**Lockable front bezel for a 1U rack server**

**Who and why**
- For operators of shared server rooms. It keeps passing hands off drives and buttons while the server runs.
- Sold under several brands. Only a bright brand mark at the centre changes.

**Use**
- Goes on and comes off from the front, without tools, with the server running.
- Stays on when unlocked. The key comes out locked or unlocked.
- The key can be stowed on the bezel for shipping, or while the bezel is left off.
- Push to fit: 30 N at most. Force to open: 15 N at most, with one hand.

**Limits**
- EIA-310, one unit: 43.65 mm high at most, passing a 450 mm opening.
- At most 30 mm in front of the server's face, key out.
- At most 400 g with the key.
- Passes 20 l/s of cooling air at no more than 5 m/s through the openings.
- Locked, it bears a 100 N pull at the middle or at either end, and 80 N on its opening control.
- Plastic parts of 4 g or more: UL 94 V-0. Dry indoor air.

**What it fits**
- The server has a fixed keeper at each end, 30.8 mm high and centred on the unit's height. Its faces lie 2.2 and 9.0 mm in front of the server's face.
- The keepers' inner edges are 433 mm apart.
- The left keeper, seen from the front, has a gap in its inner edge, 12 mm high and 5 mm deep. The gap's lower edge is 6.4 mm below mid-height. Around the gap the server's face is open to a depth of 6 mm.

**Business**
- 100,000 a year.
- Factory cost: 12 US dollars at most, with lock and key.
- Processes and suppliers are open.

# The design

Positions are in millimetres. x runs along the bezel, y is up from mid-height, and z runs back from the front plane to the server's face at z = 26. The keepers then lie from z = 17 to 23.8.

**What the brief loads**

A pull at one end puts the full 100 N on that end's fastening, so each end is sized for 100 N. A forced opening control puts 80 N on whatever blocks it.

**Holding on to two fixed keepers**

1. *One fixed hook, one latch.* Two latches would need two hands some 430 mm apart, and two locks or a linkage. Instead a fixed tab goes behind the plain keeper and serves as a loose hinge. The other end swings in and clicks.

2. *The tab* is 15 wide and 2 thick, and reaches 3.6 behind the keeper. With the load at the far end of its flat, 3.0 from the root, the stress is 100 × 3.0 / (15 × 2² / 6) = 30 MPa. PC-ABS yields at about 55.

3. *The latch slides across the height.* A lengthwise slider would need its spring in line with it. Between the keeper and the sweep of the lock's cam there are less than 12 mm, and the spring is 12.7 long. Moving the lock inwards to make room would lengthen the housing. Across the height there are 39 mm between the flanges.

4. *Barb and stroke.* The barb hooks 3 mm behind the lower edge of the gap. The stroke is 4, so it clears by 1. Below the barb the stem is about 6.2 × 3.6. A pull at mid-barb acts 5.6 from its centre: 100 × 5.6 / 23 + 100 / 22 = 29 MPa. The notch at the 1 mm root radius raises this to an estimated 65 MPa, still to be tested. That is above PC-ABS's yield, so the slider is PA6-GF30, which breaks at about 100 MPa when damp.

5. *Ears keep the barb engaged.* Each end block has two ears that straddle the keeper with 0.2 to 0.4 mm of play a side. The bezel can't be lifted off the barb. Sloping ear tips guide it on.

6. *Spring.* Music wire of 0.5, 4.2 outside, 10 active coils: 1.2 N/mm. From 16 free it is fitted at 12.7 and lifted to 8.7, which gives 4 N and 9 N. Twelve coils close solid at 6.

**Locking without the key doing the holding**

7. *The lock blocks the slider; it doesn't hold the keeper.* A cam turned behind the keeper would need the key at every fitting, and the bezel would fall off unlocked. Here the cam turns a quarter turn and stands 0.4 above a tail on the slider. The gap lets the lock reach its own stop.

8. *A short lock.* The bought tubular lock measures 10 from its face to the end of its barrel. From its head to the cam screw's head the stack runs from z = 6.4 to 21.9. A lock 10 mm longer would run into the server or stand 10 mm further out of the front.

**A front that is stiff and a quarter open**

9. *Zinc die casting for the frame.* PC-ABS of the same section would bend about 35 times as far (2.4 against 85 GPa). Folded steel is stiff, but the lock seat, badge seat and screw bosses would be added pieces with their own joining. The cost aim favours one casting that holds them all, and 100,000 a year carries the die.

10. *Wall of 1.7, flanges 1.5 at the rims.* Taking 250 g for the frame, a 2.5 wall would add about 250 × 0.8 / 1.7 = 118 g and take the bezel past 400 g.

11. *Five windows parted by four uprights.* Less the badge and key holder, they leave about 4,700 mm² open, a quarter of the face. At 20 l/s that is 0.020 / 0.0047 = 4.3 m/s. They are about 17 high seen from the front: too low for a hand, not for a finger.

12. *Ends swept back by 11 degrees.* At the lock the front lies at z = 8.6, so the lock's shoulder at 10.9 needs only a shallow well.

**Carrying the pull into the frame**

13. *Plastic blocks at the ends.* Tab, ears and guide are undercut or finely shaped, and would need slides in the casting die. Moulded blocks screw between the flanges, each with two 3 × 8 thread-forming screws.

14. *A beam and a heel at the latch.* The slider bears on a beam 3.5 thick in the housing's roof. The barb pulls 10 mm outside the screws and would tip the housing. A heel 14 mm inside them stands on the frame and takes about 100 × 10 / 14 = 71 N.

**Brand mark and key**

15. *A separate chrome-plated badge* changes with the brand. Its two posts are heat-staked, so it needs no screws.

16. *A key holder* behind the front clips the key below the windows. A sprung leaf drops into a notch in the key's bow.

**How each piece is made**

- Frame: hot-chamber die casting, trimmed, drilled in a jig, linished at the gate, painted. The windows open along the pull, so they need no slides.
- Hook end and latch housing: PC-ABS V0 mouldings, each with a side core for each screw boss.
- Slider: PA6-GF30 V0 moulding. A post of the core forms the barb's underside.
- Release button and key holder: PC-ABS V0, two-plate moulds. Openings under the clips replace slides.
- Badge: moulded ABS, chrome plated with the posts stopped off.
- Cam: 1.5 mm steel DC01, pierced, blanked, tumbled and blackened.
- Spring: coiled, zinc plated and baked.
- Bought: lock with key and nut, cam screw with locking patch, washer, four end screws, two holder screws.

**Order of assembly**

1. Put the badge in from the front and stake its posts.
2. Pass the lock through its boss; fit nut, cam, washer and screw.
3. With the frame face down, drop the button into the low end of its slot.
4. Grease the slider, press the spring into its channel and lay it on the button.
5. With the lock open, lower the housing. Its prongs pass behind the spring and take it over. Drive two screws.
6. Seat the hook end and drive two screws.
7. Screw on the key holder.
8. Try latching, release and locking on a dummy server front, then stow the key in its holder.

**Check against the brief**

- Height and opening: met, 42 of 43.65 mm, and 443.3 of 450 mm from the tab's tip to the ears at the latch.
- Stand-out: met, 26.7 of 30 mm over the badge.
- Mass: met, 310 of 400 g with the key.
- Air: met as drawn, 4.3 of 5 m/s.
- Hands kept off: missed. The windows stop a hand, but a finger can still reach through them. Before release they need bars that stop it short of drives and buttons but leave an edge to pull the bezel off by. The air can spare 4,700 − 0.020 / 5 × 10⁶ = 700 mm² for them; upright bars 1.5 wide with gaps of 8 would already take 4,700 × 1.5 / 9.5 = 740 mm². At the windows' upper edge the front lies only 7 mm from the server's face, so there even a fingertip must be kept out. Still to be worked out are the bars' width and spacing, where the windows can gain area, and a pull edge near the latch with a stop behind it for the finger. The model has none of these yet.
- Fitting and removal from the front, no tools, server running: missed as drawn. Above the gap the latch housing's wall stands at x = 218.3, and the hook end's floor at −217.4. Even with draft they are over 435 apart, but the keepers leave 433. That wall must be set back to x = 215, as it is below the gap. The catch itself fits, 4.8 deep in the 6 open behind the server's face.
- Stays on unlocked, key out in both positions: met.
- Push to fit: to be tested. Without friction it is 7.7 N × tan 35° = 5.4 N. With friction I estimate 14 to 25 N, and only with the guide greased.
- Force to open: 9 N from the spring at full lift; friction to be tested. One hand spans the 21 mm from button to window; the new pull edge must lie as near.
- Pull of 100 N: to be tested at the middle and both ends. The places to watch are the barb's root and the corners where the slider beds into the housing.
- 80 N on the locked button: to be tested. The tail meets the cam 6 to 7 mm from the lock's axis, so the lock's pins bear about 0.5 Nm. The lock is ordered to that figure.
- Key stowage: met, but only with the bezel off.
- V-0: the grades chosen are V-0, but their UL listing must reach down to the 1.0 mm ribs, which is still to be confirmed. The ABS badge weighs under 2 g and is exempt.
- Dry indoor air: met; the zinc is painted or plated, the steel plated or blackened.
- Brand mark: met; only the badge changes.
- Cost: not costed. Pieces, lock and assembly must be priced against the 12 dollars before release. The single casting, the staked badge, the bought lock and the moulds without slides for button, slider and key holder serve it.

design.py (build123d, millimetres) builds the pieces and their assembly, and ends with product, the parts list, where each made piece names the folder of its shop programs. Its other words: bodies: what moves as one, the first standing still; joins: how the copies of a body hold; joints: a tree, each at 0 in the pose drawn; holds_by: the pair that keeps a setting, or hand, or load; loose: taken away before the rest moves; stops: copies that meet at the end of a range; springs: their two ends; order: each copy with the way it comes from, and how far; show: about six seconds of the product at work; stands: false if it is held, hung or bolted down; mounted: what a wall, door or bench holds; set: formed after fitting; part_of: the larger machine; yearly: how many are made in a year; spec: the ratings, loads, sizes and flows of such a product; tools: tool points with their payload. Part 1 of 2:

FILE: design.py
"""Lockable front bezel for a 1U rack server, face down: +y is up in the rack, +z points at the server."""
from functools import cache
from math import cos, radians, sin, tan

from build123d import *


# Frame; z runs from its front face
LENGTH, HEIGHT, DEPTH = 440, 42, 26
TIP, EDGE = LENGTH / 2, HEIGHT / 2
WALL, RIM, RIM_R = 1.7, 1.5, 0.5  # the flanges thin to RIM, and are rounded there
DRAFT_OUT, DRAFT_IN, END_LEAN, EDGE_R = 0.75, 1.5, 6, 2.3
SWEEP_X, SWEEP, SWEEP_R = 150, 11, 80  # the band sweeps back toward both ends
CREASE_Y, FACET = -3, 30  # the facet above the band
RECESS, GRILLE_Y, GRILLE, JOG = 3, 1.6, 43, 0.3  # the grille lies sunk in that facet
STEP_X, STEP_Y, STEP_R, DIAGONAL = 186.5, -0.9, (20, 5), 19  # outline of the sunk grille
LOW_RIM, LOW_RIM_X, LOW_RIM_R = 17.3, (146, 192), 40  # the lower flange is cut down between the ends
UPRIGHTS, UPRIGHT_W = (49.5, 133.5), 10.8
WINDOW_X, WINDOW_Y, WINDOW_KNEE, WINDOW_R, LIP_R = 183.8, (1.3, 19), 148.5, 2.4, 0.3
HANG_HOLE, HANG_X, HANG_Z = 3.8, 199.3, 21.5

# The server's rack latches, to its maker's own sizes. The rims seat on the server at z = DEPTH. In front of that face each rack latch has a
# keeper that stands into the notch at the bezel's end, to 0.3 from its floor. Tab and barb hook behind the keepers, and the blocks' ears
# straddle them, so that the bezel can't be lifted off the barb. The catch passes through a gap in its keeper's inner edge
KEEPER_H, KEEPER_Z, KEEPER_PLAY = 30.8, (17, 23.8), 0.2  # height, front and rear face, play to ears, tab and barb
KEEPER_Y = -6.4  # lower edge of that gap, which is 12 high and 5 deep
HOLD_Z = KEEPER_Z[1] + KEEPER_PLAY

# Badge and its seat
BADGE_D, BADGE_T, SEAT_D, BACKING_D = 26.4, 1.8, 28.8, 23.8
SEAT_Z, BADGE_PROUD = BADGE_T + WALL, 0.7  # how far it stands out of the front
POSTS, POST_D, STAKE_D, STAKE_H = [(-6.7, -6.6), (6.7, -6.6)], 2.2, 4, 1.2
SEAT_HOLE_Y, SEAT_HOLE = -10.5, 4.4
LUG_X, LUG_Y, LUG_W, LUG_L = 10.7, 3.8, 1.6, 3.2

# Tubular cam lock for the usual 12 mm hole with flats
LOCK_X, LOCK_Y, LOCK_TURN = 194, -4.5, 90
LOCK_D, LOCK_FLATS, LOCK_HEAD, LOCK_HEAD_H, LOCK_L, PLUG_D = 12, 10.6, 16, 4.5, 5.5, 8
BOSS_D, BOSS_Z, BOSS_DRAFT, BOSS_R, NUT_AF, NUT_H = 22.4, 12.6, 8, 2.2, 14, 2.5
LOCK_Z, STOP_T, STOP_AT, STOP_ARC = BOSS_Z - WALL, 1.1, 165, 30  # the lock's own stop plate and lug
DRIVE, KEYWAY_D, KEYWAY_Z = (5.4, 4.8, 0.75), (5.6, 7.8), -1.5  # the plug's flatted tail and its keyway
BARREL_PLAY, DRIVE_PLAY, CAM_GAP = 0.1, 0.05, 0.4  # the gap lets the lock reach its own stop wherever barrel, cam and housing settle
NUT_ROOM, NUT_ROOM_Z = 17.4, BOSS_Z + NUT_H + 0.5  # the tightened nut stands at any angle
KEY_L, KEY_TUBE, KEY_PLAY, BOW_W, BOW_T = 36, 10, 0.05, 9.4, 2
NOTCH_AT, NOTCH_R, NOTCH = 29.5, 5, 0.45  # a shallow notch in each edge of the bow, from the key's tip
CAM_T, CAM_R, CAM_REACH, CAM_LOBE, CAM_LAND, WASHER_T = 1.5, 5, 9.4, (-3.4, 0.6), (5.6, 7), 0.5
CAM_Z = LOCK_Z + LOCK_L + STOP_T
CAM_OUTLINE = [(-CAM_R, -CAM_R, 4.9), (CAM_R, -CAM_R, 4.9), (CAM_R, 2.8, 2.8), (CAM_LOBE[1], CAM_LAND[0], 0.8), (CAM_LOBE[1], CAM_LAND[1], 1),
               (0, CAM_REACH, 1), (CAM_LOBE[0], CAM_REACH, 1), (-CAM_R, 1, 4)]
CAM_HOLE = (DRIVE[0] + DRIVE_PLAY, DRIVE[1] + DRIVE_PLAY, DRIVE[2])

# Both end blocks; their x runs from the frame's tip
SKIN, RIB_T, ROOT_R, FIT = 1.7, 1.2, 0.4, 0.1  # plastic wall, rib, root radius, play a side in a seat
DRAFT, SHUT, BASE = 1, 3, 10  # draft, draft where steel shuts on steel, a level below the blocks' seats
SCREW_D, SCREW_L, SCREW_HEAD, SCREW_HOLE, PILOT_D, PILOT_Y = 3, 8, 5.6, 3.3, 2.45, 12.3
EAR_Y, EAR_R, EAR_OUT = KEEPER_H / 2 + KEEPER_PLAY, 2.4, (1.1, 2)  # how far the ears pass the frame's tips, at hook and latch
LEAD_IN = 30  # slope at the tips of ears and tab
FIN_Y, FIN_L, FIN_Z = (16.5, 18.2), 23.8, (22.5, 25.3)

# Hook end
HOOK_SCREW, HOOK_BOSS_D = (7, 18.8), 7.6
HOOK_END, HOOK_FLOOR, FLOOR_Z, HOOK_RIBS = 2.6, 17.3, 13.6, (-10.3, 0, 10.3)
TREADS, TREAD_Y = [(6.2, 23.2), (9, 19.5)], 6.7  # x and z of the two steps beside the tab
TAB_L, TAB_Y, TAB_BEVEL = 3.9, (-13.2, 1.8), 0.5  # hooks behind the keeper of one rack latch

# Latch housing
HOUSING_X, HOUSING_Z, FLARE_X, CAP_Y = (-20, -5), (13, 23.5), -1.7, 9.3
CEILING, THICK_SKIN = HOUSING_Z[1] - SKIN, 2.4
LATCH_SCREWS, LATCH_BOSS_D = {-1: (-13.7, 17), 1: (-13.7, 19.5)}, 6.2
HEEL_X, HEEL_Y, HEEL_Z = -28, -16.2, 13.5  # a heel between lower flange and lock boss takes the pull's leverage off the screws
SIGHT_Y, BRACE_Y, TOES_Y = (-7.2, 0.3), (-8.4, 4.6), (5.5, 9.3)  # spring window, the rib beside it, two toes by the lock
SLOPE_X, SLOPE_Y, SLOPE_H, CURB_Y = (-14.6, -6.3), (0.6, 5.2), 0.8, -12  # the top rises beyond the window; a curb runs up to the tail's notch
PANELS = [((-17.3, -11.1), (-11.1, -9.2)), ((-11.1, -6.2), (5.4, 6.5)), ((-17.3, -7.3), (7.5, CAP_Y))]  # shallow recesses in the top

# Latch
STROKE, PLAY, RUN = 4, 0.3, 0.15  # room beside what moves, and play a side in the greased guide
SLIDER_X, SLIDER_Y, SLIDER_Z, SLIDER_PARTING = (-15.6, -7.3), (-10.7, 6.7), 15.6, 16.8
GUIDE_X, ARM_Z, ARM_R, LIFT_PLAY = -17.6, 19.8, 0.8, 0.2
BEAM_X, BEAM_Z = -9.4, ARM_Z + LIFT_PLAY  # a beam under the roof, on which the slider bears when the bezel is pulled
TAIL_X, TAIL_W, TAIL_Y = -20, 2.8, LOCK_Y - CAM_LOBE[1] - CAM_GAP  # the locked cam stands just above the tail
BARB, BARB_R = 3, 1  # hooks so far behind the other keeper; its root radius
CATCH_X, CATCH_Y, BARB_T, NOSE_T = (-4.8, -1), (KEEPER_Y + BARB_R - 0.1, 0.9), 2.6, 1.4  # thickness at stem, barb and nose
RAMP, RAMP_W, RAMP_Z = 35, BARB + 1.4, HOLD_Z + 0.5  # its lead-in, wider than the barb by what the ears' tips take up
CATCH_TOP = RAMP_Z + RAMP_W / tan(radians(RAMP))
SPRING_X, SPRING_Z, SPRING_Y = -11.7, 19.3, SLIDER_Y[0] + SKIN
SPRING_D, WIRE, COILS, FREE, FITTED = 4.2, 0.5, 10, 16, 12.7  # lengths
CAGED = FITTED + 0.6  # the slider holds the spring at this length until the housing's prongs take it over
BUTTON_X, BUTTON_Y, BUTTON_PROUD, BUTTON_WALL, BUTTON_FLOOR = (-14.9, -8.4), (-9.2, 1.8), 3.3, 1.5, 9.9
END_FACE = Plane((SWEEP_X - TIP, 0, 0), x_dir=(0, 1, 0), z_dir=(-sin(radians(SWEEP)), 0, cos(radians(SWEEP))))  # the band's front at the latch

# Key holder
HOLDER_SCREWS, STUD_D, STUD_Z = [(x, 2.8) for x in UPRIGHTS], 4.9, 11.8
STUD_CORE, STUD_HOLE, STUD_SINK = (1.7, 4), (1.95, 4.8), 2.4  # cored, then drilled and countersunk for ST2.2 in zinc
HOLDER_Z, HOLDER_Y, STRAP_Y = RECESS + WALL + 0.2, (-18.3, 0, 16.6), -4.2
TOWER_W, TOWER_Z, TOWER_RIBS = 13.6, 22, (-10.5, 9)
STOW_Y, CLIP_Z, CLIP_ROOT, CLIP_GAP = -10.2, 11.6, 3.1, BOW_W + 2 * FIT  # the stowed key's centre line, and the lips over its bow
CLIPS = [(93, 3.8, 1, CLIP_Z, 1), (108.3, 6, 1, CLIP_Z, 1), (122.3, 3.8, 1, 13.3, 2), (110, 5, -1, CLIP_Z, 1)]  # x, width, side, z and reach of the lip
LEDGES, LEDGE_L, LEDGE_Z = [(99, 1), (112.4, 1), (90.6, -1), (113.6, -1)], 4, CLIP_Z - BOW_T - 0.25  # under the bow's edges
LEAF_X, LEAF_Y, LEAF_Z, LEAF_BUMP, BUMP_L = (95.5, 107.5), STOW_Y - CLIP_GAP / 2, 8.5, 1, 4.4  # underside and bump

LIFT = KEY_L - LOCK_Z - KEYWAY_Z  # the key stands out of the front


def slope(degrees):
    return tan(radians(degrees))


def around(middle, width):
    return middle - width / 2, middle + width / 2


def grown(span, by):
    return span[0] - by, span[1] + by


def outline(corners, plane):
    """A face through corners (u, v) or (u, v, radius)."""
    with BuildSketch() as sketch:
        with BuildLine():
            Polyline([c[:2] for c in corners], close=True)
        make_face()
        for u, v, r in (c for c in corners if c[2:] and c[2]):
            fillet(sketch.vertices().sort_by_distance((u, v, 0))[0], r)
    return plane * sketch.face()


def tapered(face, way, angle, mode=Mode.ADD):
    """A face extruded along a vector, with draft on its sides."""
    solid = Solid.extrude(face, way)
    if angle:
        sides = [f for f in solid.faces() if abs(f.normal_at().dot(way)) < 1e-6]
        solid = solid.draft(sides, Plane(face.center(), z_dir=way), angle)
    return solid if mode == Mode.PRIVATE else add(solid, mode=mode)


def prism(corners, z, angle=DRAFT, mode=Mode.ADD):
    """An outline at the first z that narrows toward the second."""
    return tapered(outline(corners, Plane.XY.offset(z[0])), Vector(0, 0, z[1] - z[0]), angle, mode)


def pad(x, y, z, r=0, angle=DRAFT, mode=Mode.ADD):
    """The same for a rectangle."""
    return prism([(x[0], y[0], r), (x[1], y[0], r), (x[1], y[1], r), (x[0], y[1], r)], z, angle, mode)


def post(at, d, z, angle=DRAFT, mode=Mode.ADD):
    """The same for a circle."""
    return tapered(Face(Wire.make_circle(d / 2, Plane((*at, z[0])))), Vector(0, 0, z[1] - z[0]), angle, mode)


def cross_pin(at, d, y, angle=DRAFT, mode=Mode.ADD):
    """A round pin along y, at (x, z)."""
    return tapered(Face(Wire.make_circle(d / 2, Plane((at[0], y[0], at[1]), z_dir=(0, 1, 0)))), Vector(0, y[1] - y[0], 0), angle, mode)


def section(corners, plane, span, mode=Mode.ADD):
    """An outline on Plane.XZ or Plane.YZ, run between two y or two x."""
    way = Vector(0, 1, 0) if plane == Plane.XZ else Vector(1, 0, 0)
    return tapered(outline(corners, plane).moved(Location(way * span[0])), way * (span[1] - span[0]), 0, mode)


@cache
def hull(inset=0, sunk=0, knee=CREASE_Y, angle=FACET, sides=(-EDGE, EDGE)):
    """All that lies behind the swept band and one sloping facet, between two flanges."""
    z, far, top = sunk + inset, TIP + 25, DEPTH + 15
    sweep_x, knee = SWEEP_X - inset * slope(SWEEP / 2), knee - inset * slope(angle / 2)
    rise, lean, r = z + (far - sweep_x) * slope(SWEEP), slope(DRAFT_IN if inset else DRAFT_OUT), EDGE_R - inset
    facet_z = (z + (sides[1] - DEPTH * lean - knee) * slope(angle)) / (1 - lean * slope(angle))
    with BuildPart() as body:
        section([(sides[0] - (top - DEPTH) * lean, top), (sides[0] + (DEPTH - z + 5) * lean, z - 5),
                 (knee - 5 / slope(angle), z - 5), (sides[1] - (DEPTH - facet_z) * lean, facet_z, r),
                 (sides[1] + (top - DEPTH) * lean, top)], Plane.YZ, (-far, far))
        section([(-far, top), (-far, rise), (-sweep_x, z, SWEEP_R - inset), (sweep_x, z, SWEEP_R - inset), (far, rise), (far, top)],
                Plane.XZ, (-HEIGHT, HEIGHT), Mode.INTERSECT)
        band = body.faces().filter_by(lambda f: f.normal_at().Z < -0.95)
        fillet([e for e in band.edges() if e.center().Y < sides[0] + 1], r)
    return body.part


def sunk_grille(inset, sides):
    """The room that the sunk grille takes out of the front."""
    x, y, knee = STEP_X + inset, STEP_Y - inset, SWEEP_X + inset * slope(DIAGONAL / 2)
    half = [(knee, y, STEP_R[0] + inset), (x, y + (x - knee) * slope(DIAGONAL), STEP_R[1] + inset), (x, HEIGHT)]
    with BuildPart() as recess:
        prism(half + [(-c[0], *c[1:]) for c in reversed(half)], (0, DEPTH + 2), DRAFT_IN)
        add(hull(inset, RECESS, GRILLE_Y, GRILLE, sides), mode=Mode.SUBTRACT)
        fillet([e for e in recess.edges(Select.NEW) if e.center().Y < EDGE - 2 * RIM], 1 if inset else 0.5)
    return recess.part


@cache
def frame_outside():
    """The frame, filled solid to its rims."""
    lean = DEPTH * slope(END_LEAN)
    with BuildPart() as body:
        add(hull())
        add(sunk_grille(0, (-EDGE - 2, EDGE + 2)), mode=Mode.SUBTRACT)
        section([(-TIP, DEPTH), (lean - TIP, 0), (TIP - lean, 0), (TIP, DEPTH)], Plane.XZ, (-HEIGHT, HEIGHT), Mode.INTERSECT)
        post((0, 0), BADGE_D + 0.6, (0, BADGE_T), SHUT, Mode.SUBTRACT)
        post((LOCK_X, LOCK_Y), LOCK_HEAD + 2, (LOCK_Z - 5, LOCK_Z), SHUT, Mode.SUBTRACT)  # well for the lock's head
        fillet(body.edges(Select.LAST).sort_by(Axis.Z)[-1], ROOT_R)
    return body.part


def low_rim_relief():
    a, b = LOW_RIM_X
    return section([(-b, DEPTH + 5), (-b, DEPTH), (-a, LOW_RIM, LOW_RIM_R), (a, LOW_RIM, LOW_RIM_R), (b, DEPTH), (b, DEPTH + 5)],
                   Plane.XZ, (-3 * HEIGHT, CREASE_Y), Mode.PRIVATE)


def frame_casting():
    inner, (low, high), (a, b), half = EDGE - RIM, WINDOW_Y, UPRIGHTS, UPRIGHT_W / 2
    with BuildPart() as room:
        add(hull(WALL, sides=(-inner, inner)))
        add(sunk_grille(WALL, (-EDGE, inner - JOG)), mode=Mode.SUBTRACT)
        # badge seat, bosses for the key holder, lock boss
        post((0, 0), SEAT_D, (BADGE_T - 1, SEAT_Z), SHUT, Mode.SUBTRACT)
        for at in HOLDER_SCREWS:
            post(at, STUD_D, (RECESS, STUD_Z), DRAFT_IN, Mode.SUBTRACT)
        boss = post((LOCK_X, LOCK_Y), BOSS_D, (BOSS_Z - 6, BOSS_Z), BOSS_DRAFT, Mode.PRIVATE)
        add(boss.fillet(BOSS_R, boss.edges().sort_by(Axis.Z)[-1:]), mode=Mode.SUBTRACT)
        fillet(room.edges(Select.NEW), ROOT_R)
    with BuildPart() as windows:
        for x in (half - a, a - half), (a + half, b - half), (half - b, -a - half):
            pad(x, WINDOW_Y, (DEPTH, 0), WINDOW_R, DRAFT_IN)
        for s in (-1, 1):
            prism([(s * (b + half), low, WINDOW_R), (s * WINDOW_KNEE, low, STEP_R[0]),
                   (s * WINDOW_X, low + (WINDOW_X - WINDOW_KNEE) * slope(DIAGONAL), WINDOW_R),
                   (s * WINDOW_X, high, WINDOW_R), (s * (b + half), high, WINDOW_R)], (DEPTH, 0), DRAFT_IN)
    with BuildPart() as frame:
        add(frame_outside())
        add([room.part, low_rim_relief()], mode=Mode.SUBTRACT)
        rims = frame.faces().filter_by(lambda f: f.normal_at().Z > 0.95 and f.center().Z > LOW_RIM - 0.1 and abs(f.center().Y) > inner - JOG)
        fillet(rims.edges().filter_by(lambda e: e.length > 2 * RIM), RIM_R)
        # five windows, rounded where fingers pull
        add(windows.part, mode=Mode.SUBTRACT)
        fillet(frame.edges(Select.NEW), LIP_R)
        # backing disc, notches and holes for the badge
        post((0, 0), BACKING_D, (SEAT_Z, BADGE_T), SHUT)
        for s in (-1, 1):
            pad(around(s * (LUG_X + 1), LUG_W + 2.4), around(LUG_Y, LUG_L + 0.4), (SEAT_Z, BADGE_T), ROOT_R, 0, Mode.SUBTRACT)
        for at, d in [((0, SEAT_HOLE_Y), SEAT_HOLE)] + [(at, POST_D + 0.3) for at in POSTS]:
            post(at, d, (SEAT_Z, BADGE_T), DRAFT_IN, Mode.SUBTRACT)
        for at in HOLDER_SCREWS:
            post(at, STUD_CORE[0], (STUD_Z, STUD_Z - STUD_CORE[1]), 2 * DRAFT_IN, Mode.SUBTRACT)
        with BuildSketch(Plane((LOCK_X, LOCK_Y, LOCK_Z))):  # 12 mm cam-lock hole with flats
            Circle((LOCK_D + BARREL_PLAY) / 2)
            Rectangle(LOCK_FLATS + BARREL_PLAY, LOCK_HEAD, mode=Mode.INTERSECT)
        extrude(amount=WALL, mode=Mode.SUBTRACT)
        pad(grown([TIP + x for x in BUTTON_X], PLAY), grown((BUTTON_Y[0], BUTTON_Y[1] + STROKE), PLAY),
            (SLIDER_Z, BASE), BUTTON_WALL, DRAFT, Mode.SUBTRACT)  # slot for the button
    return frame.part


def flange_holes():
    """Mouth, diameter and countersink of each hole through the flanges."""
    screws = [(HOOK_SCREW[0] - TIP, HOOK_SCREW[1], s) for s in (-1, 1)] + [(TIP + x, z, s) for s, (x, z) in LATCH_SCREWS.items()]
    holes = [(*h, SCREW_HOLE, SCREW_HEAD) for h in screws] + [(s * HANG_X, HANG_Z, -1, HANG_HOLE, 0) for s in (-1, 1)]
    return [(Plane((x, s * (EDGE - (DEPTH - z) * slope(DRAFT_OUT)), z), x_dir=(1, 0, 0), z_dir=(0, s, 0)), d, head) for x, z, s, d, head in holes]


def make_frame():
    with BuildPart() as frame:
        add(frame_casting())
        for mouth, d, head in flange_holes():
            with Locations(mouth):
                if head:
                    CounterSinkHole(d / 2, head / 2, 2 * RIM, 90)
                else:
                    Hole(d / 2, 2 * RIM)
        d, depth = STUD_HOLE
        with Locations([(*at, STUD_Z) for at in HOLDER_SCREWS]):
            CounterSinkHole(d / 2, STUD_SINK / 2, depth, 90)
            with Locations((0, 0, -depth)):  # the drill's point
                Cone(0.05, d / 2, 0.3 * d, align=(Align.CENTER, Align.CENTER, Align.MAX), mode=Mode.SUBTRACT)
    return frame.part


def end_room(side, raised=0):
    """The room between the flanges for the end block on that side."""
    inner = EDGE if raised else EDGE - RIM - FIT
    return Pos(-side * TIP, 0, raised) * hull(WALL, sides=(-inner, inner))


def hook_pockets():
    """Coring under the steps, between the ribs."""
    (x1, z1), (x2, z2) = TREADS
    with BuildPart() as pockets:
        for x, *y in zip((x2, x2 - SKIN, x2 - SKIN, x2), (-EDGE, *HOOK_RIBS), (*HOOK_RIBS, EDGE)):
            pad((-2, x), grown(y, -RIB_T / 2), (BASE, z2 - SKIN), ROOT_R)
        for y in HOOK_RIBS[:2], (HOOK_RIBS[1], TREAD_Y - 1):
            pad((-1, x1 - SKIN), grown(y, -RIB_T / 2 - 0.2), (z2 - SKIN, z1 - SKIN), ROOT_R)
    return pockets.part

def make_hook_end():
    (x1, z1), (x2, z2), (x, z), r = *TREADS, HOOK_SCREW, HOOK_BOSS_D / 2
    under, face, across = HOLD_Z, HOOK_END + SKIN, (-EDGE, EDGE)
    lean = (under - BASE) * slope(DRAFT)
    with BuildPart() as block:
        # floor, end wall and steps
        pad((x2 - 1, HOOK_FLOOR), across, (BASE, z2), angle=0)
        add(end_room(-1, SKIN), mode=Mode.SUBTRACT)
        section([(HOOK_END, DEPTH), (HOOK_END, under), (HOOK_END + lean, BASE), (face + lean, BASE), (face, under), (face, DEPTH)], Plane.XZ, across)
        pad((face - 1, x2), across, (BASE, z2))
        pad((face - 1, x1), (HOOK_RIBS[0], TREAD_Y), (z2 - 1, z1))
        add(hook_pockets(), mode=Mode.SUBTRACT)
        # three gussets
        for y in HOOK_RIBS:
            with BuildPart(mode=Mode.PRIVATE) as rib:
                pad((HOOK_END, FIN_L), around(y, RIB_T + 0.2), (BASE, z1), angle=DRAFT_OUT)
                section([(face, z2 - 1), (x2 - 1, z2 - 1), (x2 - 1, FLOOR_Z), (HOOK_FLOOR, FLOOR_Z), (x, z1), (face, z1)], Plane.XZ, across, Mode.INTERSECT)
            add(rib.part)
        # screw barrels and ears
        for s in (-1, 1):
            y = s * HOOK_RIBS[2], s * EDGE
            cross_pin(HOOK_SCREW, HOOK_BOSS_D, y, 0)
            section([(x2 - 0.2, z), (x2, BASE), (x + r + 0.2, BASE), (x + r, z)], Plane.XZ, y)
            ear = [(-EAR_OUT[0], s * EDGE), (-EAR_OUT[0], s * EAR_Y, EAR_R), (face - 0.5, s * EAR_Y), (face - 0.5, s * EDGE)]
            prism(ear, (under + TAB_BEVEL, BASE))
            prism(ear, (under + TAB_BEVEL, DEPTH), LEAD_IN)
            pad((face - 1.5, x2 + 1), (s * (EAR_Y - 0.3), s * EDGE), (z, BASE))  # web from ear to barrel
        # tab, bevelled on both faces and rounded at its root
        tip, bevel = HOOK_END - TAB_L, TAB_BEVEL / slope(LEAD_IN)
        with BuildPart(mode=Mode.PRIVATE) as tab:
            section([(face - 1, DEPTH), (tip + bevel, DEPTH), (tip, DEPTH - TAB_BEVEL), (tip, under + TAB_BEVEL), (tip + bevel, under),
                     (HOOK_END, under, ROOT_R), (HOOK_END + lean, BASE), (face - 1, BASE)], Plane.XZ, TAB_Y)
            prism([(face, TAB_Y[0]), (face, TAB_Y[1]), (tip, TAB_Y[1], 1), (tip, TAB_Y[0], 1)], (under - 1, DEPTH), 0, Mode.INTERSECT)
        add(tab.part)
        # wall and fin along the upper flange
        pad((face - 1, x + r - 1), (FIN_Y[1] - 0.8, EDGE), (z, DEPTH))
        with BuildPart(mode=Mode.PRIVATE) as fin:
            pad((x, FIN_L + 1), grown(FIN_Y, 0.1), (BASE, DEPTH), angle=DRAFT_OUT)
            section([(x2 + 1, BASE), (HOOK_FLOOR, BASE), (HOOK_FLOOR, FLOOR_Z), (FIN_L, FIN_Z[0]), (FIN_L - 0.1, FIN_Z[1], 1),
                     (x + r + 1, FIN_Z[1]), (x + r + 0.8, z + 1), (x2 + 1, z + 1)], Plane.XZ, across, Mode.INTERSECT)
        add(fin.part)
        pad((x2 + 1, HOOK_FLOOR), (FIN_Y[1] - 1, EDGE), (BASE, z - 2), angle=0)
        add(end_room(-1), mode=Mode.INTERSECT)
        for s in (-1, 1):
            cross_pin(HOOK_SCREW, PILOT_D, (s * EDGE, s * PILOT_Y), DRAFT / 2, Mode.SUBTRACT)
    return block.part


def housing_outside():
    """The latch housing before it is cored."""
    (x0, x1), (z0, z1), side = HOUSING_X, HOUSING_Z, EDGE + 1
    with BuildPart() as body:
        prism([(x0, -side), (x1, -side), (x1, CATCH_Y[1] + STROKE + 0.8), (FLARE_X, CAP_Y - 1.5, 3), (FLARE_X, side), (x0, side)], HOUSING_Z, SHUT)
        prism([(x0 + 0.6, CAP_Y, 3), (x1 - 1, CAP_Y, ROOT_R), (x1 - 1, side), (x0 + 0.6, side)], (z1, DEPTH), SHUT)
        for s, root in (-1, x1 - 1), (1, x1 - 3):  # ears with their lead-in
            for z, angle, inset in (HOUSING_Z, DRAFT, 0), ((z1, DEPTH), LEAD_IN, (z1 - z0) * slope(DRAFT)):
                x, y = EAR_OUT[1] - inset, s * (EAR_Y + inset)
                prism([(root, s * side), (root, y), (x, y, EAR_R - inset), (x, s * side)], z, angle)
        # heel, curb, toes and fin on the side toward the lock
        with BuildPart(mode=Mode.PRIVATE) as heel:
            pad((HEEL_X, x0 + 2), (-side, HEEL_Y), (z0, z1))
            section([(HEEL_X, z0), (HEEL_X, HEEL_Z), (x0 + 1, z1), (x0 + 2, z0)], Plane.XZ, (-side, 0), Mode.INTERSECT)
        add(heel.part)
        pad((HEEL_X, x0 + 2), (-side, HEEL_Y), (z0, BASE - 1))
        pad((x0 - 0.7, x0 + 2), (CURB_Y, TAIL_Y - TAIL_W + 1), HOUSING_Z, angle=SHUT)
        for y in TOES_Y:
            pad((x0 - 2.2, x0 + 1), around(y, RIB_T), (z0, CAM_Z - 1), ROOT_R)
        section([(x0 + 1, FIN_Z[0]), (x0 + 1, FIN_Z[1]), (-FIN_L, FIN_Z[1], 1), (-FIN_L, FIN_Z[0], 1.5)], Plane.XZ, FIN_Y)
    return body.part


def housing_pocket():
    """The slider's guide with its two stops, the ways out for tail and catch, and the spring's seat."""
    z0, seat, lean = HOUSING_Z[0], SPRING_Y + FITTED, (SLIDER_PARTING - HOUSING_Z[0]) * slope(DRAFT)
    y0, y1 = grown((SLIDER_Y[0], SLIDER_Y[1] + STROKE), lean)
    x0, x1 = grown((GUIDE_X, SLIDER_X[1]), RUN + lean)
    with BuildPart() as pocket:
        pad((x0, x1), (y0, y1), (z0, CEILING), ROOT_R)
        # the beam, which joins the outer prong
        for x, y in (BEAM_X, (y0 - 1, y1 + 1)), (SPRING_X + RIB_T + PLAY, (seat - 0.04, y1 + 1)):
            pad((x, x1 + 1), y, (CEILING, BEAM_Z), mode=Mode.SUBTRACT)
        # arched ways out, and coring where the outer wall flares
        ways = ((HOUSING_X[0] - 1, x0 + 1), (y0 + 1, LOCK_Y + CAM_REACH - 1)), ((x1 - 1, HOUSING_X[1] + 1), grown((catch_root(), CATCH_Y[1] + STROKE), ARM_R))
        for x, (a, b) in ways:
            section([(a - 0.2, z0), (a, BEAM_Z, ARM_R), (b, BEAM_Z, ARM_R), (b + 0.2, z0)], Plane.YZ, x)
        pad((x1 + RIB_T, FLARE_X - SKIN), (CAP_Y - 1, y1 + 0.3), (z0, CEILING), ROOT_R)
        # two prongs, whose sloping tips pass behind the spring and press it
        for s in (-1, 1):
            with BuildPart(mode=Mode.PRIVATE) as prong:
                pad(around(SPRING_X + s * (RIB_T + PLAY), RIB_T), (seat - 0.04, y1 + 1), (CEILING, SPRING_Z - 2))
                section([(seat - 0.2, SPRING_Z - 0.4), (seat + 1, SPRING_Z - 2), (seat - 0.2, SPRING_Z - 2)], Plane.YZ, HOUSING_X, Mode.SUBTRACT)
            add(prong.part, mode=Mode.SUBTRACT)
    return pocket.part


def housing_side_core(side):
    """Coring round the screw boss at one flange, and round the ribs that tie it to roof and walls."""
    (x, z), cap = LATCH_SCREWS[side], HOUSING_X[1] - SKIN - 1
    x0, x1 = grown((HOUSING_X[0], HOUSING_X[1] if side < 0 else FLARE_X), -SKIN - 0.4)
    if side < 0:  # this end takes the pull, and has thicker walls
        y = RIM - EDGE, SLIDER_Y[0] - THICK_SKIN
        roof = [(v, HOUSING_Z[1] - THICK_SKIN, ROOT_R) for v in (x1, x0)]
    else:
        y = EDGE - RIM, SLIDER_Y[1] + STROKE + SKIN
        roof = [(x1, CEILING, ROOT_R), (cap, CEILING), (cap, DEPTH - SKIN, ROOT_R), (x0 + 0.3, DEPTH - SKIN, ROOT_R)]
    with BuildPart() as core:
        tapered(outline([(x0, BASE), (x1, BASE), *roof], Plane.XZ).moved(Pos(0, y[0], 0)), Vector(0, y[1] - y[0], 0), DRAFT)
        cross_pin((x, z), LATCH_BOSS_D, y[::-1], DRAFT, Mode.SUBTRACT)
        for (a, b), (c, d) in (around(x, SKIN), (z, DEPTH)), ((x0 - 1, x1 + 1), around(z, SKIN)):
            tapered(outline([(a, c), (b, c), (b, d), (a, d)], Plane.XZ).moved(Pos(0, y[1], 0)), Vector(0, y[0] - y[1], 0), DRAFT, Mode.SUBTRACT)
        cross_pin((x, z), PILOT_D, (y[0], side * PILOT_Y), DRAFT / 2)
    return core.part


def nut_room(mode=Mode.SUBTRACT):
    """The relief under the curb for the corners of the lock's nut."""
    return post((LOCK_X - TIP, LOCK_Y), NUT_ROOM, (BOSS_Z, NUT_ROOM_Z), SHUT, mode)


def make_latch_housing():
    top = HOUSING_Z[1]
    with BuildPart() as housing:
        add(housing_outside())
        add(end_room(1), mode=Mode.INTERSECT)
        add([housing_pocket(), housing_side_core(-1), housing_side_core(1)], mode=Mode.SUBTRACT)
        nut_room()
        # spring window and notch over the tail
        for x, y in (around(SPRING_X, SPRING_D - PLAY), SIGHT_Y), ((HOUSING_X[0] - 2, GUIDE_X - 1.2), (TAIL_Y - TAIL_W, TAIL_Y)):
            pad(x, y, (top, CEILING), ARM_R, mode=Mode.SUBTRACT)
        pad(around(SPRING_X - 3.4, 1.6), BRACE_Y, (top, top + 1), ROOT_R)
        section([(SLOPE_Y[0], top), (SLOPE_Y[1], top), (SLOPE_Y[1] - 0.1, top + SLOPE_H)], Plane.YZ, SLOPE_X)
        for x, y in PANELS:
            pad(x, y, (top, top - 0.7), ROOT_R, mode=Mode.SUBTRACT)
    return housing.part


def catch_root():
    """The y of the catch's stem under the barb, where it meets the arm."""
    return CATCH_Y[0] + (HOLD_Z - SLIDER_PARTING) * slope(SHUT)


def make_slider():
    (x0, x1), (y0, y1), (a, b), (inner, outer) = SLIDER_X, SLIDER_Y, CATCH_Y, CATCH_X
    top, root, tip, floor = CEILING - PLAY, catch_root(), KEEPER_Y - BARB, SPRING_Z - SPRING_D / 2 - 0.1
    with BuildPart() as slider:
        # two skids that run on the frame under the catch
        for y in (root, root + SKIN), (b - SKIN, b):
            pad(CATCH_X, y, (SLIDER_PARTING, BASE))
        split(bisect_by=END_FACE.offset(WALL + FIT))
        # body and arm: the body runs on the guide at its four corners, leaves room for the cam, and steps down under the beam
        body = [(GUIDE_X, y0, ROOT_R), (x1, y0, ROOT_R), (x1, root, ARM_R), (inner + 0.5, root), (inner + 0.5, b), (x1, b, ARM_R), (x1, y1, ROOT_R),
                (GUIDE_X, y1, ROOT_R), (GUIDE_X, y1 - TAIL_W, ROOT_R), (x0, y1 - TAIL_W, ROOT_R), (x0, TAIL_Y, ARM_R), (TAIL_X, TAIL_Y),
                (TAIL_X, TAIL_Y - TAIL_W), (GUIDE_X, TAIL_Y - TAIL_W, ROOT_R)]
        prism(body, (SLIDER_PARTING, top))
        prism(body, (SLIDER_PARTING, SLIDER_Z))
        step, across = BEAM_X - RUN, grown(SLIDER_Y, 1)
        section([(step - 0.03, top), (step, ARM_Z), (inner + 0.1, ARM_Z, ARM_R), (inner + 0.3, top)], Plane.XZ, across, Mode.SUBTRACT)
        section([(TAIL_X, top), (TAIL_X, ARM_Z - PLAY), (GUIDE_X + 0.1, ARM_Z - PLAY), (GUIDE_X + 0.2, top)],
                Plane.XZ, (TAIL_Y - TAIL_W - 1, TAIL_Y + 1), Mode.SUBTRACT)
        section([(y0, top - 1), (y0 + 0.7, top), (y0, top)], Plane.YZ, (GUIDE_X, x1), Mode.SUBTRACT)  # leads the housing on
        # the spring's channel, and the post that cages the spring in it
        channel = pad(around(SPRING_X, SPRING_D + 2 * PLAY), (SPRING_Y - 0.04, y1 + 1), (top, floor), ARM_R, mode=Mode.PRIVATE)
        add(channel.fillet(ROOT_R, channel.edges().group_by(Axis.Z)[0]), mode=Mode.SUBTRACT)
        pad(around(SPRING_X, RIB_T), (SPRING_Y + CAGED, y1 - 0.1), (floor, top), angle=DRAFT_OUT)
        # an H of ribs that keys into the button
        x, (near, far) = grown(BUTTON_X, -BUTTON_WALL - FIT), grown(BUTTON_Y, -BUTTON_WALL - FIT)
        for rib in (x, (near, near + RIB_T)), (x, (far - RIB_T, far)), (around(sum(x) / 2, RIB_T), (near + 1, far - 1)):
            pad(*rib, (SLIDER_Z, SLIDER_Z - 2.5), ROOT_R)
        # the catch, with its lead-in and square barb; it thins toward its nose and toward the barb's tip
        with BuildPart(mode=Mode.PRIVATE) as catch:
            prism([(inner, tip), (inner + BARB_T, tip), (outer, KEEPER_Y), (outer, b), (inner, b)], (SLIDER_PARTING, CATCH_TOP))
            section([(root, SLIDER_PARTING), (b + 1, SLIDER_PARTING), (b + 1, HOLD_Z - 3), (b - 2, CATCH_TOP, 1.2), (tip + RAMP_W, CATCH_TOP, 0.8),
                     (tip, RAMP_Z), (tip, HOLD_Z), (a, HOLD_Z, BARB_R)], Plane.YZ, CATCH_X, Mode.INTERSECT)
            section([(outer, RAMP_Z), (outer, CATCH_TOP), (inner + NOSE_T, CATCH_TOP)], Plane.XZ, across, Mode.SUBTRACT)
        add(catch.part)
    return slider.part


def button_pocket(mode=Mode.SUBTRACT):
    return pad(grown(BUTTON_X, -BUTTON_WALL), grown(BUTTON_Y, -BUTTON_WALL), (SLIDER_Z, BUTTON_FLOOR), ROOT_R, mode=mode)


def make_button():
    with BuildPart() as button:
        # flange that slides inside the frame, and thumb pad with three ribs
        pad((BUTTON_X[0] - 1, SLIDER_X[1]), grown(SLIDER_Y, -0.2), (SLIDER_Z, BASE), 1)
        split(bisect_by=END_FACE.offset(WALL + FIT))
        pad(BUTTON_X, BUTTON_Y, (SLIDER_Z, 0), BUTTON_WALL)
        split(bisect_by=END_FACE.offset(-BUTTON_PROUD))
        face = button.faces().filter_by(lambda f: f.normal_at().Z < -0.9).sort_by(Axis.Z)[0]
        with BuildSketch(Plane(face.center(), x_dir=(0, 1, 0), z_dir=face.normal_at())):
            with GridLocations(3, 0, 3, 1):
                RectangleRounded(1.6, 4.6, 0.6)
        extrude(amount=0.7, taper=20)
        button_pocket()
        fillet(button.edges(Select.LAST).group_by(Axis.Z)[0], 0.3)
    return button.part


def make_spring():
    with BuildPart() as spring:
        with BuildSketch():
            Circle(SPRING_D / 2)
            Circle(SPRING_D / 2 - WIRE, mode=Mode.SUBTRACT)
        extrude(amount=FITTED)
    return spring.part


def holder_layer(low, high, mode=Mode.ADD):
    """A layer that follows the grille, from low to high above the key holder's underside."""
    def line(t):
        knee = GRILLE_Y - (HOLDER_Z - RECESS + t) * slope(GRILLE / 2)
        return [(-2 * HEIGHT, HOLDER_Z + t), (knee, HOLDER_Z + t), (HEIGHT, HOLDER_Z + t + (HEIGHT - knee) * slope(GRILLE))]
    return section(line(low) + line(high)[::-1], Plane.YZ, (0, TIP), mode)


def clip_place(x, side):
    return Location((x, STOW_Y + side * CLIP_GAP / 2, 0), (0, 0, 90 - 90 * side))


def clip_window(x, width, side, top, lip):
    """The opening under a clip's lip."""
    with BuildPart() as window:
        for z, w, reach in (HOLDER_Z, width + 0.9, 5.8 if side > 0 else 2), (top, width, lip):
            with BuildSketch(Plane((0, (top - z) * slope(SHUT), z))):
                Rectangle(w, reach + (top - z) * slope(SHUT), align=(Align.CENTER, Align.MAX))
        loft(ruled=True)
    return clip_place(x, side) * window.part


def leaf_window(mode=Mode.SUBTRACT):
    """The opening under the leaf."""
    return pad(grown(LEAF_X, 0.4), grown((LEAF_Y - RIB_T, LEAF_Y + LEAF_BUMP), 0.4), (HOLDER_Z, LEAF_Z), angle=SHUT + 2, mode=mode)


def make_key_holder():
    (low, mid, high), (a, b), half = HOLDER_Y, UPRIGHTS, UPRIGHT_W / 2
    strap = a - half + 1.5, a + half - 1
    with BuildPart() as holder:
        # plate, with a leg on each of two uprights
        prism([(strap[0], STRAP_Y), (strap[1], STRAP_Y), (strap[1], low, 1), (b + half, low), (b + half, high - 0.4), (b - half, high - 0.4),
               (b - half, mid), (a + half, mid, 2), (a + half, high, 1), (strap[0], high, 1)], (HOLDER_Z, DEPTH), DRAFT / 2)
        holder_layer(0, SKIN, Mode.INTERSECT)
        # ribbed tower
        with BuildPart(mode=Mode.PRIVATE) as tower:
            pad(around(b, TOWER_W), (low, high + 0.4), (HOLDER_Z, TOWER_Z))
            for y in zip((low - 2, *TOWER_RIBS), (*TOWER_RIBS, high - 0.6)):
                pad(around(b, TOWER_W - 2 * SKIN), grown(y, -0.5), (TOWER_Z, HOLDER_Z), 0.8, DRAFT / 2, Mode.SUBTRACT)
            pad(around(b, RIB_T + 0.2), (low + 1, TOWER_RIBS[0]), (HOLDER_Z, TOWER_Z - 6))
            section([(low, CLIP_Z - 1), (TOWER_RIBS[0] - 2, TOWER_Z), (low, TOWER_Z)], Plane.YZ, (0, TIP), Mode.SUBTRACT)
        add(tower.part)
        # caps over the frame's bosses
        for at in HOLDER_SCREWS:
            post(at, STUD_D + 3.2, (HOLDER_Z, STUD_Z + SKIN), DRAFT_IN)
            post(at, STUD_D + 0.4, (HOLDER_Z, STUD_Z), DRAFT, Mode.SUBTRACT)
            post(at, 2.6, (STUD_Z, STUD_Z + SKIN), 0, Mode.SUBTRACT)
        holder_layer(-20, 0, Mode.SUBTRACT)
        # the key slides over four ledges and under four clips, tube first, up to the tower; a leaf snaps into the bow's notch and presses
        tip, root = LEAF_X
        prism([(root + 1, LEAF_Y - RIB_T), (root + 1, LEAF_Y), (tip + BUMP_L, LEAF_Y), (tip + BUMP_L / 2, LEAF_Y + LEAF_BUMP, 1.5), (tip, LEAF_Y),
               (tip, LEAF_Y - RIB_T)], (LEAF_Z, CLIP_Z + 2))
        for x, side in LEDGES:
            section([(x, HOLDER_Z), (x + 0.1, LEDGE_Z - 1), (x + 1.7, LEDGE_Z), (x + LEDGE_L - 0.1, LEDGE_Z), (x + LEDGE_L, HOLDER_Z)], Plane.XZ,
                    around(STOW_Y + side * (CLIP_GAP / 2 - PLAY), RIB_T))
        for x, width, side, z, lip in CLIPS:
            with BuildPart(mode=Mode.PRIVATE) as clip:
                section([(CLIP_ROOT, HOLDER_Z), (RIB_T, z + 2, ROOT_R), (0, z + 2), (-lip, z + 0.8), (-lip, z), (0, z), (0, HOLDER_Z)], Plane.YZ, around(0, width + 1))
                pad(around(0, width + 0.2), around(0, BOW_W), (HOLDER_Z, z + 2), mode=Mode.INTERSECT)
            add(clip_place(x, side) * clip.part)
            add(clip_window(x, width, side, z, lip), mode=Mode.SUBTRACT)
        leaf_window()
        for x, width, side, *_ in CLIPS[0], CLIPS[2]:  # gussets beside the outer two
            with BuildPart(mode=Mode.PRIVATE) as gusset:
                section([(0, HOLDER_Z), (0, CLIP_Z + 1), (-width / 2, CLIP_Z + 1), (-width / 2 - 3.5, HOLDER_Z)], Plane.XZ, (0, CLIP_ROOT))
                pad(around(0, 4 * width), (0.6, 0.6 + RIB_T), (HOLDER_Z, CLIP_Z + 1), angle=DRAFT_OUT, mode=Mode.INTERSECT)
            add(clip_place(x, side) * gusset.part)
        # feet that stand just clear of the frame
        pad((a + half + 1, b + half - 1), (low + 0.2, low + 0.2 + RIB_T), (HOLDER_Z, WALL + 0.2))
        pad(strap, (STRAP_Y, STRAP_Y + RIB_T), (HOLDER_Z, RECESS))
    return holder.part

def badge_body():
    with BuildPart() as badge:
        post((0, 0), BADGE_D, (BADGE_T, -BADGE_PROUD), SHUT)
        fillet(badge.edges().sort_by(Axis.Z)[0], 0.6)
        post((0, 0), BADGE_D - 4, (-BADGE_PROUD, 0.3 - BADGE_PROUD), 30, Mode.SUBTRACT)  # sunk field inside the rim
        for s in (-1, 1):
            pad(around(s * LUG_X, LUG_W), around(LUG_Y, LUG_L), (BADGE_T, SEAT_Z + 0.7), ROOT_R)
        for at in POSTS:
            post(at, POST_D, (BADGE_T, SEAT_Z), 0)
    return badge.part


def make_badge():
    with BuildPart() as badge:
        add(badge_body())
        for at in POSTS:  # heat-staked heads
            post(at, STAKE_D, (SEAT_Z, SEAT_Z + STAKE_H), 0)
        fillet(badge.edges().group_by(Axis.Z)[-1], 0.9)
    return badge.part


def make_cam():
    with BuildPart() as cam:
        prism(CAM_OUTLINE, (0, CAM_T), 0)
        with BuildSketch():
            RectangleRounded(*CAM_HOLE)
        extrude(amount=CAM_T, mode=Mode.SUBTRACT)
    return cam.part


def stop_sector(r0, r1, height, arc, mode):
    with BuildSketch(Plane.XZ.rotated((0, 0, STOP_AT))) as sketch:
        with Locations((r0, LOCK_L)):
            Rectangle(r1 - r0, height, align=Align.MIN)
    revolve(sketch.sketch, Axis.Z, arc, mode=mode)


def key_section(play):
    """The tubular key's ring and driving lug."""
    with BuildSketch() as ring:
        Circle(KEYWAY_D[1] / 2 - play)
        Circle(KEYWAY_D[0] / 2 + play, mode=Mode.SUBTRACT)
        with Locations((sum(KEYWAY_D) / 4, 0)):
            Rectangle(2.6 - 2 * play, 1.4 - 2 * play)
    return ring.sketch


def make_lock_barrel():
    with BuildPart() as barrel:
        with BuildSketch():
            Circle(LOCK_D / 2)
            Rectangle(LOCK_FLATS, LOCK_HEAD, mode=Mode.INTERSECT)
        extrude(amount=LOCK_L)
        post((0, 0), LOCK_HEAD, (0, -LOCK_HEAD_H), 0)
        chamfer(barrel.edges().sort_by(Axis.Z)[0], 1.2)
        post((0, 0), PLUG_D + 0.1, (-LOCK_HEAD_H, LOCK_L), 0, Mode.SUBTRACT)
        post((0, 0), LOCK_FLATS + 0.1, (-LOCK_HEAD_H, -0.5), 0, Mode.SUBTRACT)
        stop_sector(PLUG_D / 2 + 0.1, LOCK_FLATS / 2 - 0.1, STOP_T - 0.1, STOP_ARC, Mode.ADD)
    return barrel.part


def make_lock_plug():
    top = LOCK_L + STOP_T
    with BuildPart() as plug:
        post((0, 0), LOCK_FLATS, (-LOCK_HEAD_H, -0.55), 0)
        post((0, 0), PLUG_D, (KEYWAY_Z, top), 0)
        post((0, 0), LOCK_FLATS - 0.2, (LOCK_L + 0.05, top), 0)
        stop_sector(PLUG_D / 2, LOCK_D / 2, STOP_T, STOP_ARC + LOCK_TURN, Mode.SUBTRACT)
        with BuildSketch(Plane.XY.offset(top)):
            RectangleRounded(*DRIVE)
        extrude(amount=CAM_T - 0.1)
        post((0, 0), 3, (top + CAM_T, top - 4), 0, Mode.SUBTRACT)
        extrude(Pos(0, 0, KEYWAY_Z) * key_section(0), -LOCK_HEAD_H, mode=Mode.SUBTRACT)
    return plug.part


def make_key():
    with BuildPart() as key:
        extrude(key_section(KEY_PLAY), -KEY_TUBE / 2)
        post((0, 0), KEYWAY_D[1] - 2 * KEY_PLAY, (-KEY_TUBE / 2, -KEY_TUBE), 0)
        with BuildSketch(Plane.XZ):
            with Locations((0, -KEY_L)):
                RectangleRounded(BOW_W, KEY_L - KEY_TUBE + 3, 2, align=(Align.CENTER, Align.MIN))
            with Locations([(s * (BOW_W / 2 - NOTCH + NOTCH_R), -NOTCH_AT) for s in (-1, 1)]):
                Circle(NOTCH_R, mode=Mode.SUBTRACT)
            with Locations((0, BOW_W / 2 - KEY_L)):
                Circle(2, mode=Mode.SUBTRACT)
        extrude(amount=BOW_T / 2, both=True)
    return key.part


def make_lock_nut():
    with BuildPart() as nut:
        with BuildSketch():
            RegularPolygon(NUT_AF / 2, 6, major_radius=False, rotation=30)
            fillet(vertices(), 3)
            Circle(LOCK_D / 2, mode=Mode.SUBTRACT)
        extrude(amount=NUT_H)
    return nut.part


def cross_recess(z, width, depth):
    for size in (width, width / 4), (width / 4, width):
        pad(around(0, size[0]), around(0, size[1]), (z, z - depth), angle=0, mode=Mode.SUBTRACT)


def star_recess(z, width, depth):
    """A hexalobular socket."""
    with BuildSketch(Plane.XY.offset(z)) as star:
        Circle(width / 2)
        with PolarLocations(0.54 * width, 6):
            Circle(0.18 * width, mode=Mode.SUBTRACT)
    extrude(star.sketch, -depth, mode=Mode.SUBTRACT)


def make_end_screw():
    head = (SCREW_HEAD - SCREW_D) / 2
    with BuildPart() as screw:
        post((0, 0), SCREW_HEAD, (0, -head), 45)
        post((0, 0), SCREW_D, (-head, -SCREW_L), 0)
        chamfer(screw.edges().sort_by(Axis.Z)[0], 0.4)
        cross_recess(0, SCREW_HEAD / 2, head)
    return screw.part


def pan_head_screw(d, length, head, height, point, point_angle, recess):
    with BuildPart() as screw:
        post((0, 0), head, (0, height), 0)
        fillet(screw.edges().sort_by(Axis.Z)[-1], height / 2)
        post((0, 0), d, (0, point - length), 0)
        post((0, 0), d, (point - length, -length), point_angle)
        recess(height, head / 2, height / 2)
    return screw.part


def make_holder_screw():
    return pan_head_screw(2.2, 6.5, 4.2, 1.8, 1.75, 27, cross_recess)


def make_cam_screw():
    return pan_head_screw(3, 5, 5.6, 2.4, 0.35, 45, star_recess)


def make_cam_washer():
    with BuildPart() as washer:
        post((0, 0), 7, (0, WASHER_T), 0)
        post((0, 0), 3.2, (0, WASHER_T), 0, Mode.SUBTRACT)
    return washer.part


if __name__ == "__main__":
    end_screw, holder_screw = make_end_screw(), make_holder_screw()
    assembly = Compound(children=[
        Location((0, 0, LIFT)) * make_frame(),  # Frame-1
        Location((0, 0, LIFT)) * make_badge(),  # Badge-1
        Location((-TIP, 0, LIFT)) * make_hook_end(),  # Hook end-1
        Location((TIP, 0, LIFT)) * make_latch_housing(),  # Latch housing-1
        Location((TIP, 0, LIFT)) * make_slider(),  # Latch slider-1
        Location((TIP, 0, LIFT)) * make_button(),  # Release button-1
        Location((TIP + SPRING_X, SPRING_Y, LIFT + SPRING_Z), (-90, 0, 0)) * make_spring(),  # Latch spring-1
        Location((0, 0, LIFT)) * make_key_holder(),  # Key holder-1
        Location((LOCK_X, LOCK_Y, LIFT + LOCK_Z)) * make_lock_barrel(),  # Lock barrel-1
        Location((LOCK_X, LOCK_Y, LIFT + LOCK_Z)) * make_lock_plug(),  # Lock plug-1
        Location((LOCK_X, LOCK_Y, LIFT + LOCK_Z + KEYWAY_Z)) * make_key(),  # Key-1
        Location((LOCK_X, LOCK_Y, LIFT + BOSS_Z)) * make_lock_nut(),  # Lock nut-1
        Location((LOCK_X, LOCK_Y, LIFT + CAM_Z)) * make_cam(),  # Cam-1
        Location((LOCK_X, LOCK_Y, LIFT + CAM_Z + CAM_T)) * make_cam_washer(),  # Cam washer-1
        Location((LOCK_X, LOCK_Y, LIFT + CAM_Z + CAM_T + WASHER_T)) * make_cam_screw(),  # Cam screw-1
        *[Location((0, 0, LIFT)) * mouth.location * end_screw for mouth, _, head in flange_holes() if head],  # End screw
        *[Location((*at, LIFT + STUD_Z + SKIN)) * holder_screw for at in HOLDER_SCREWS],  # Holder screw
    ])

REAR, FRONT = [0, 0, 1], [0, 0, -1]
LOCK_AT, SPRING_AT = [LOCK_X, LOCK_Y, LIFT + LOCK_Z], [[TIP + SPRING_X, y, LIFT + SPRING_Z] for y in (SPRING_Y, SPRING_Y + FITTED)]
GREY, LOCK = "#48494c plastic", "tubular cam lock M12 x 1, quarter turn"
product = {
    "name": "1U server front bezel",
    "yearly": 100000,
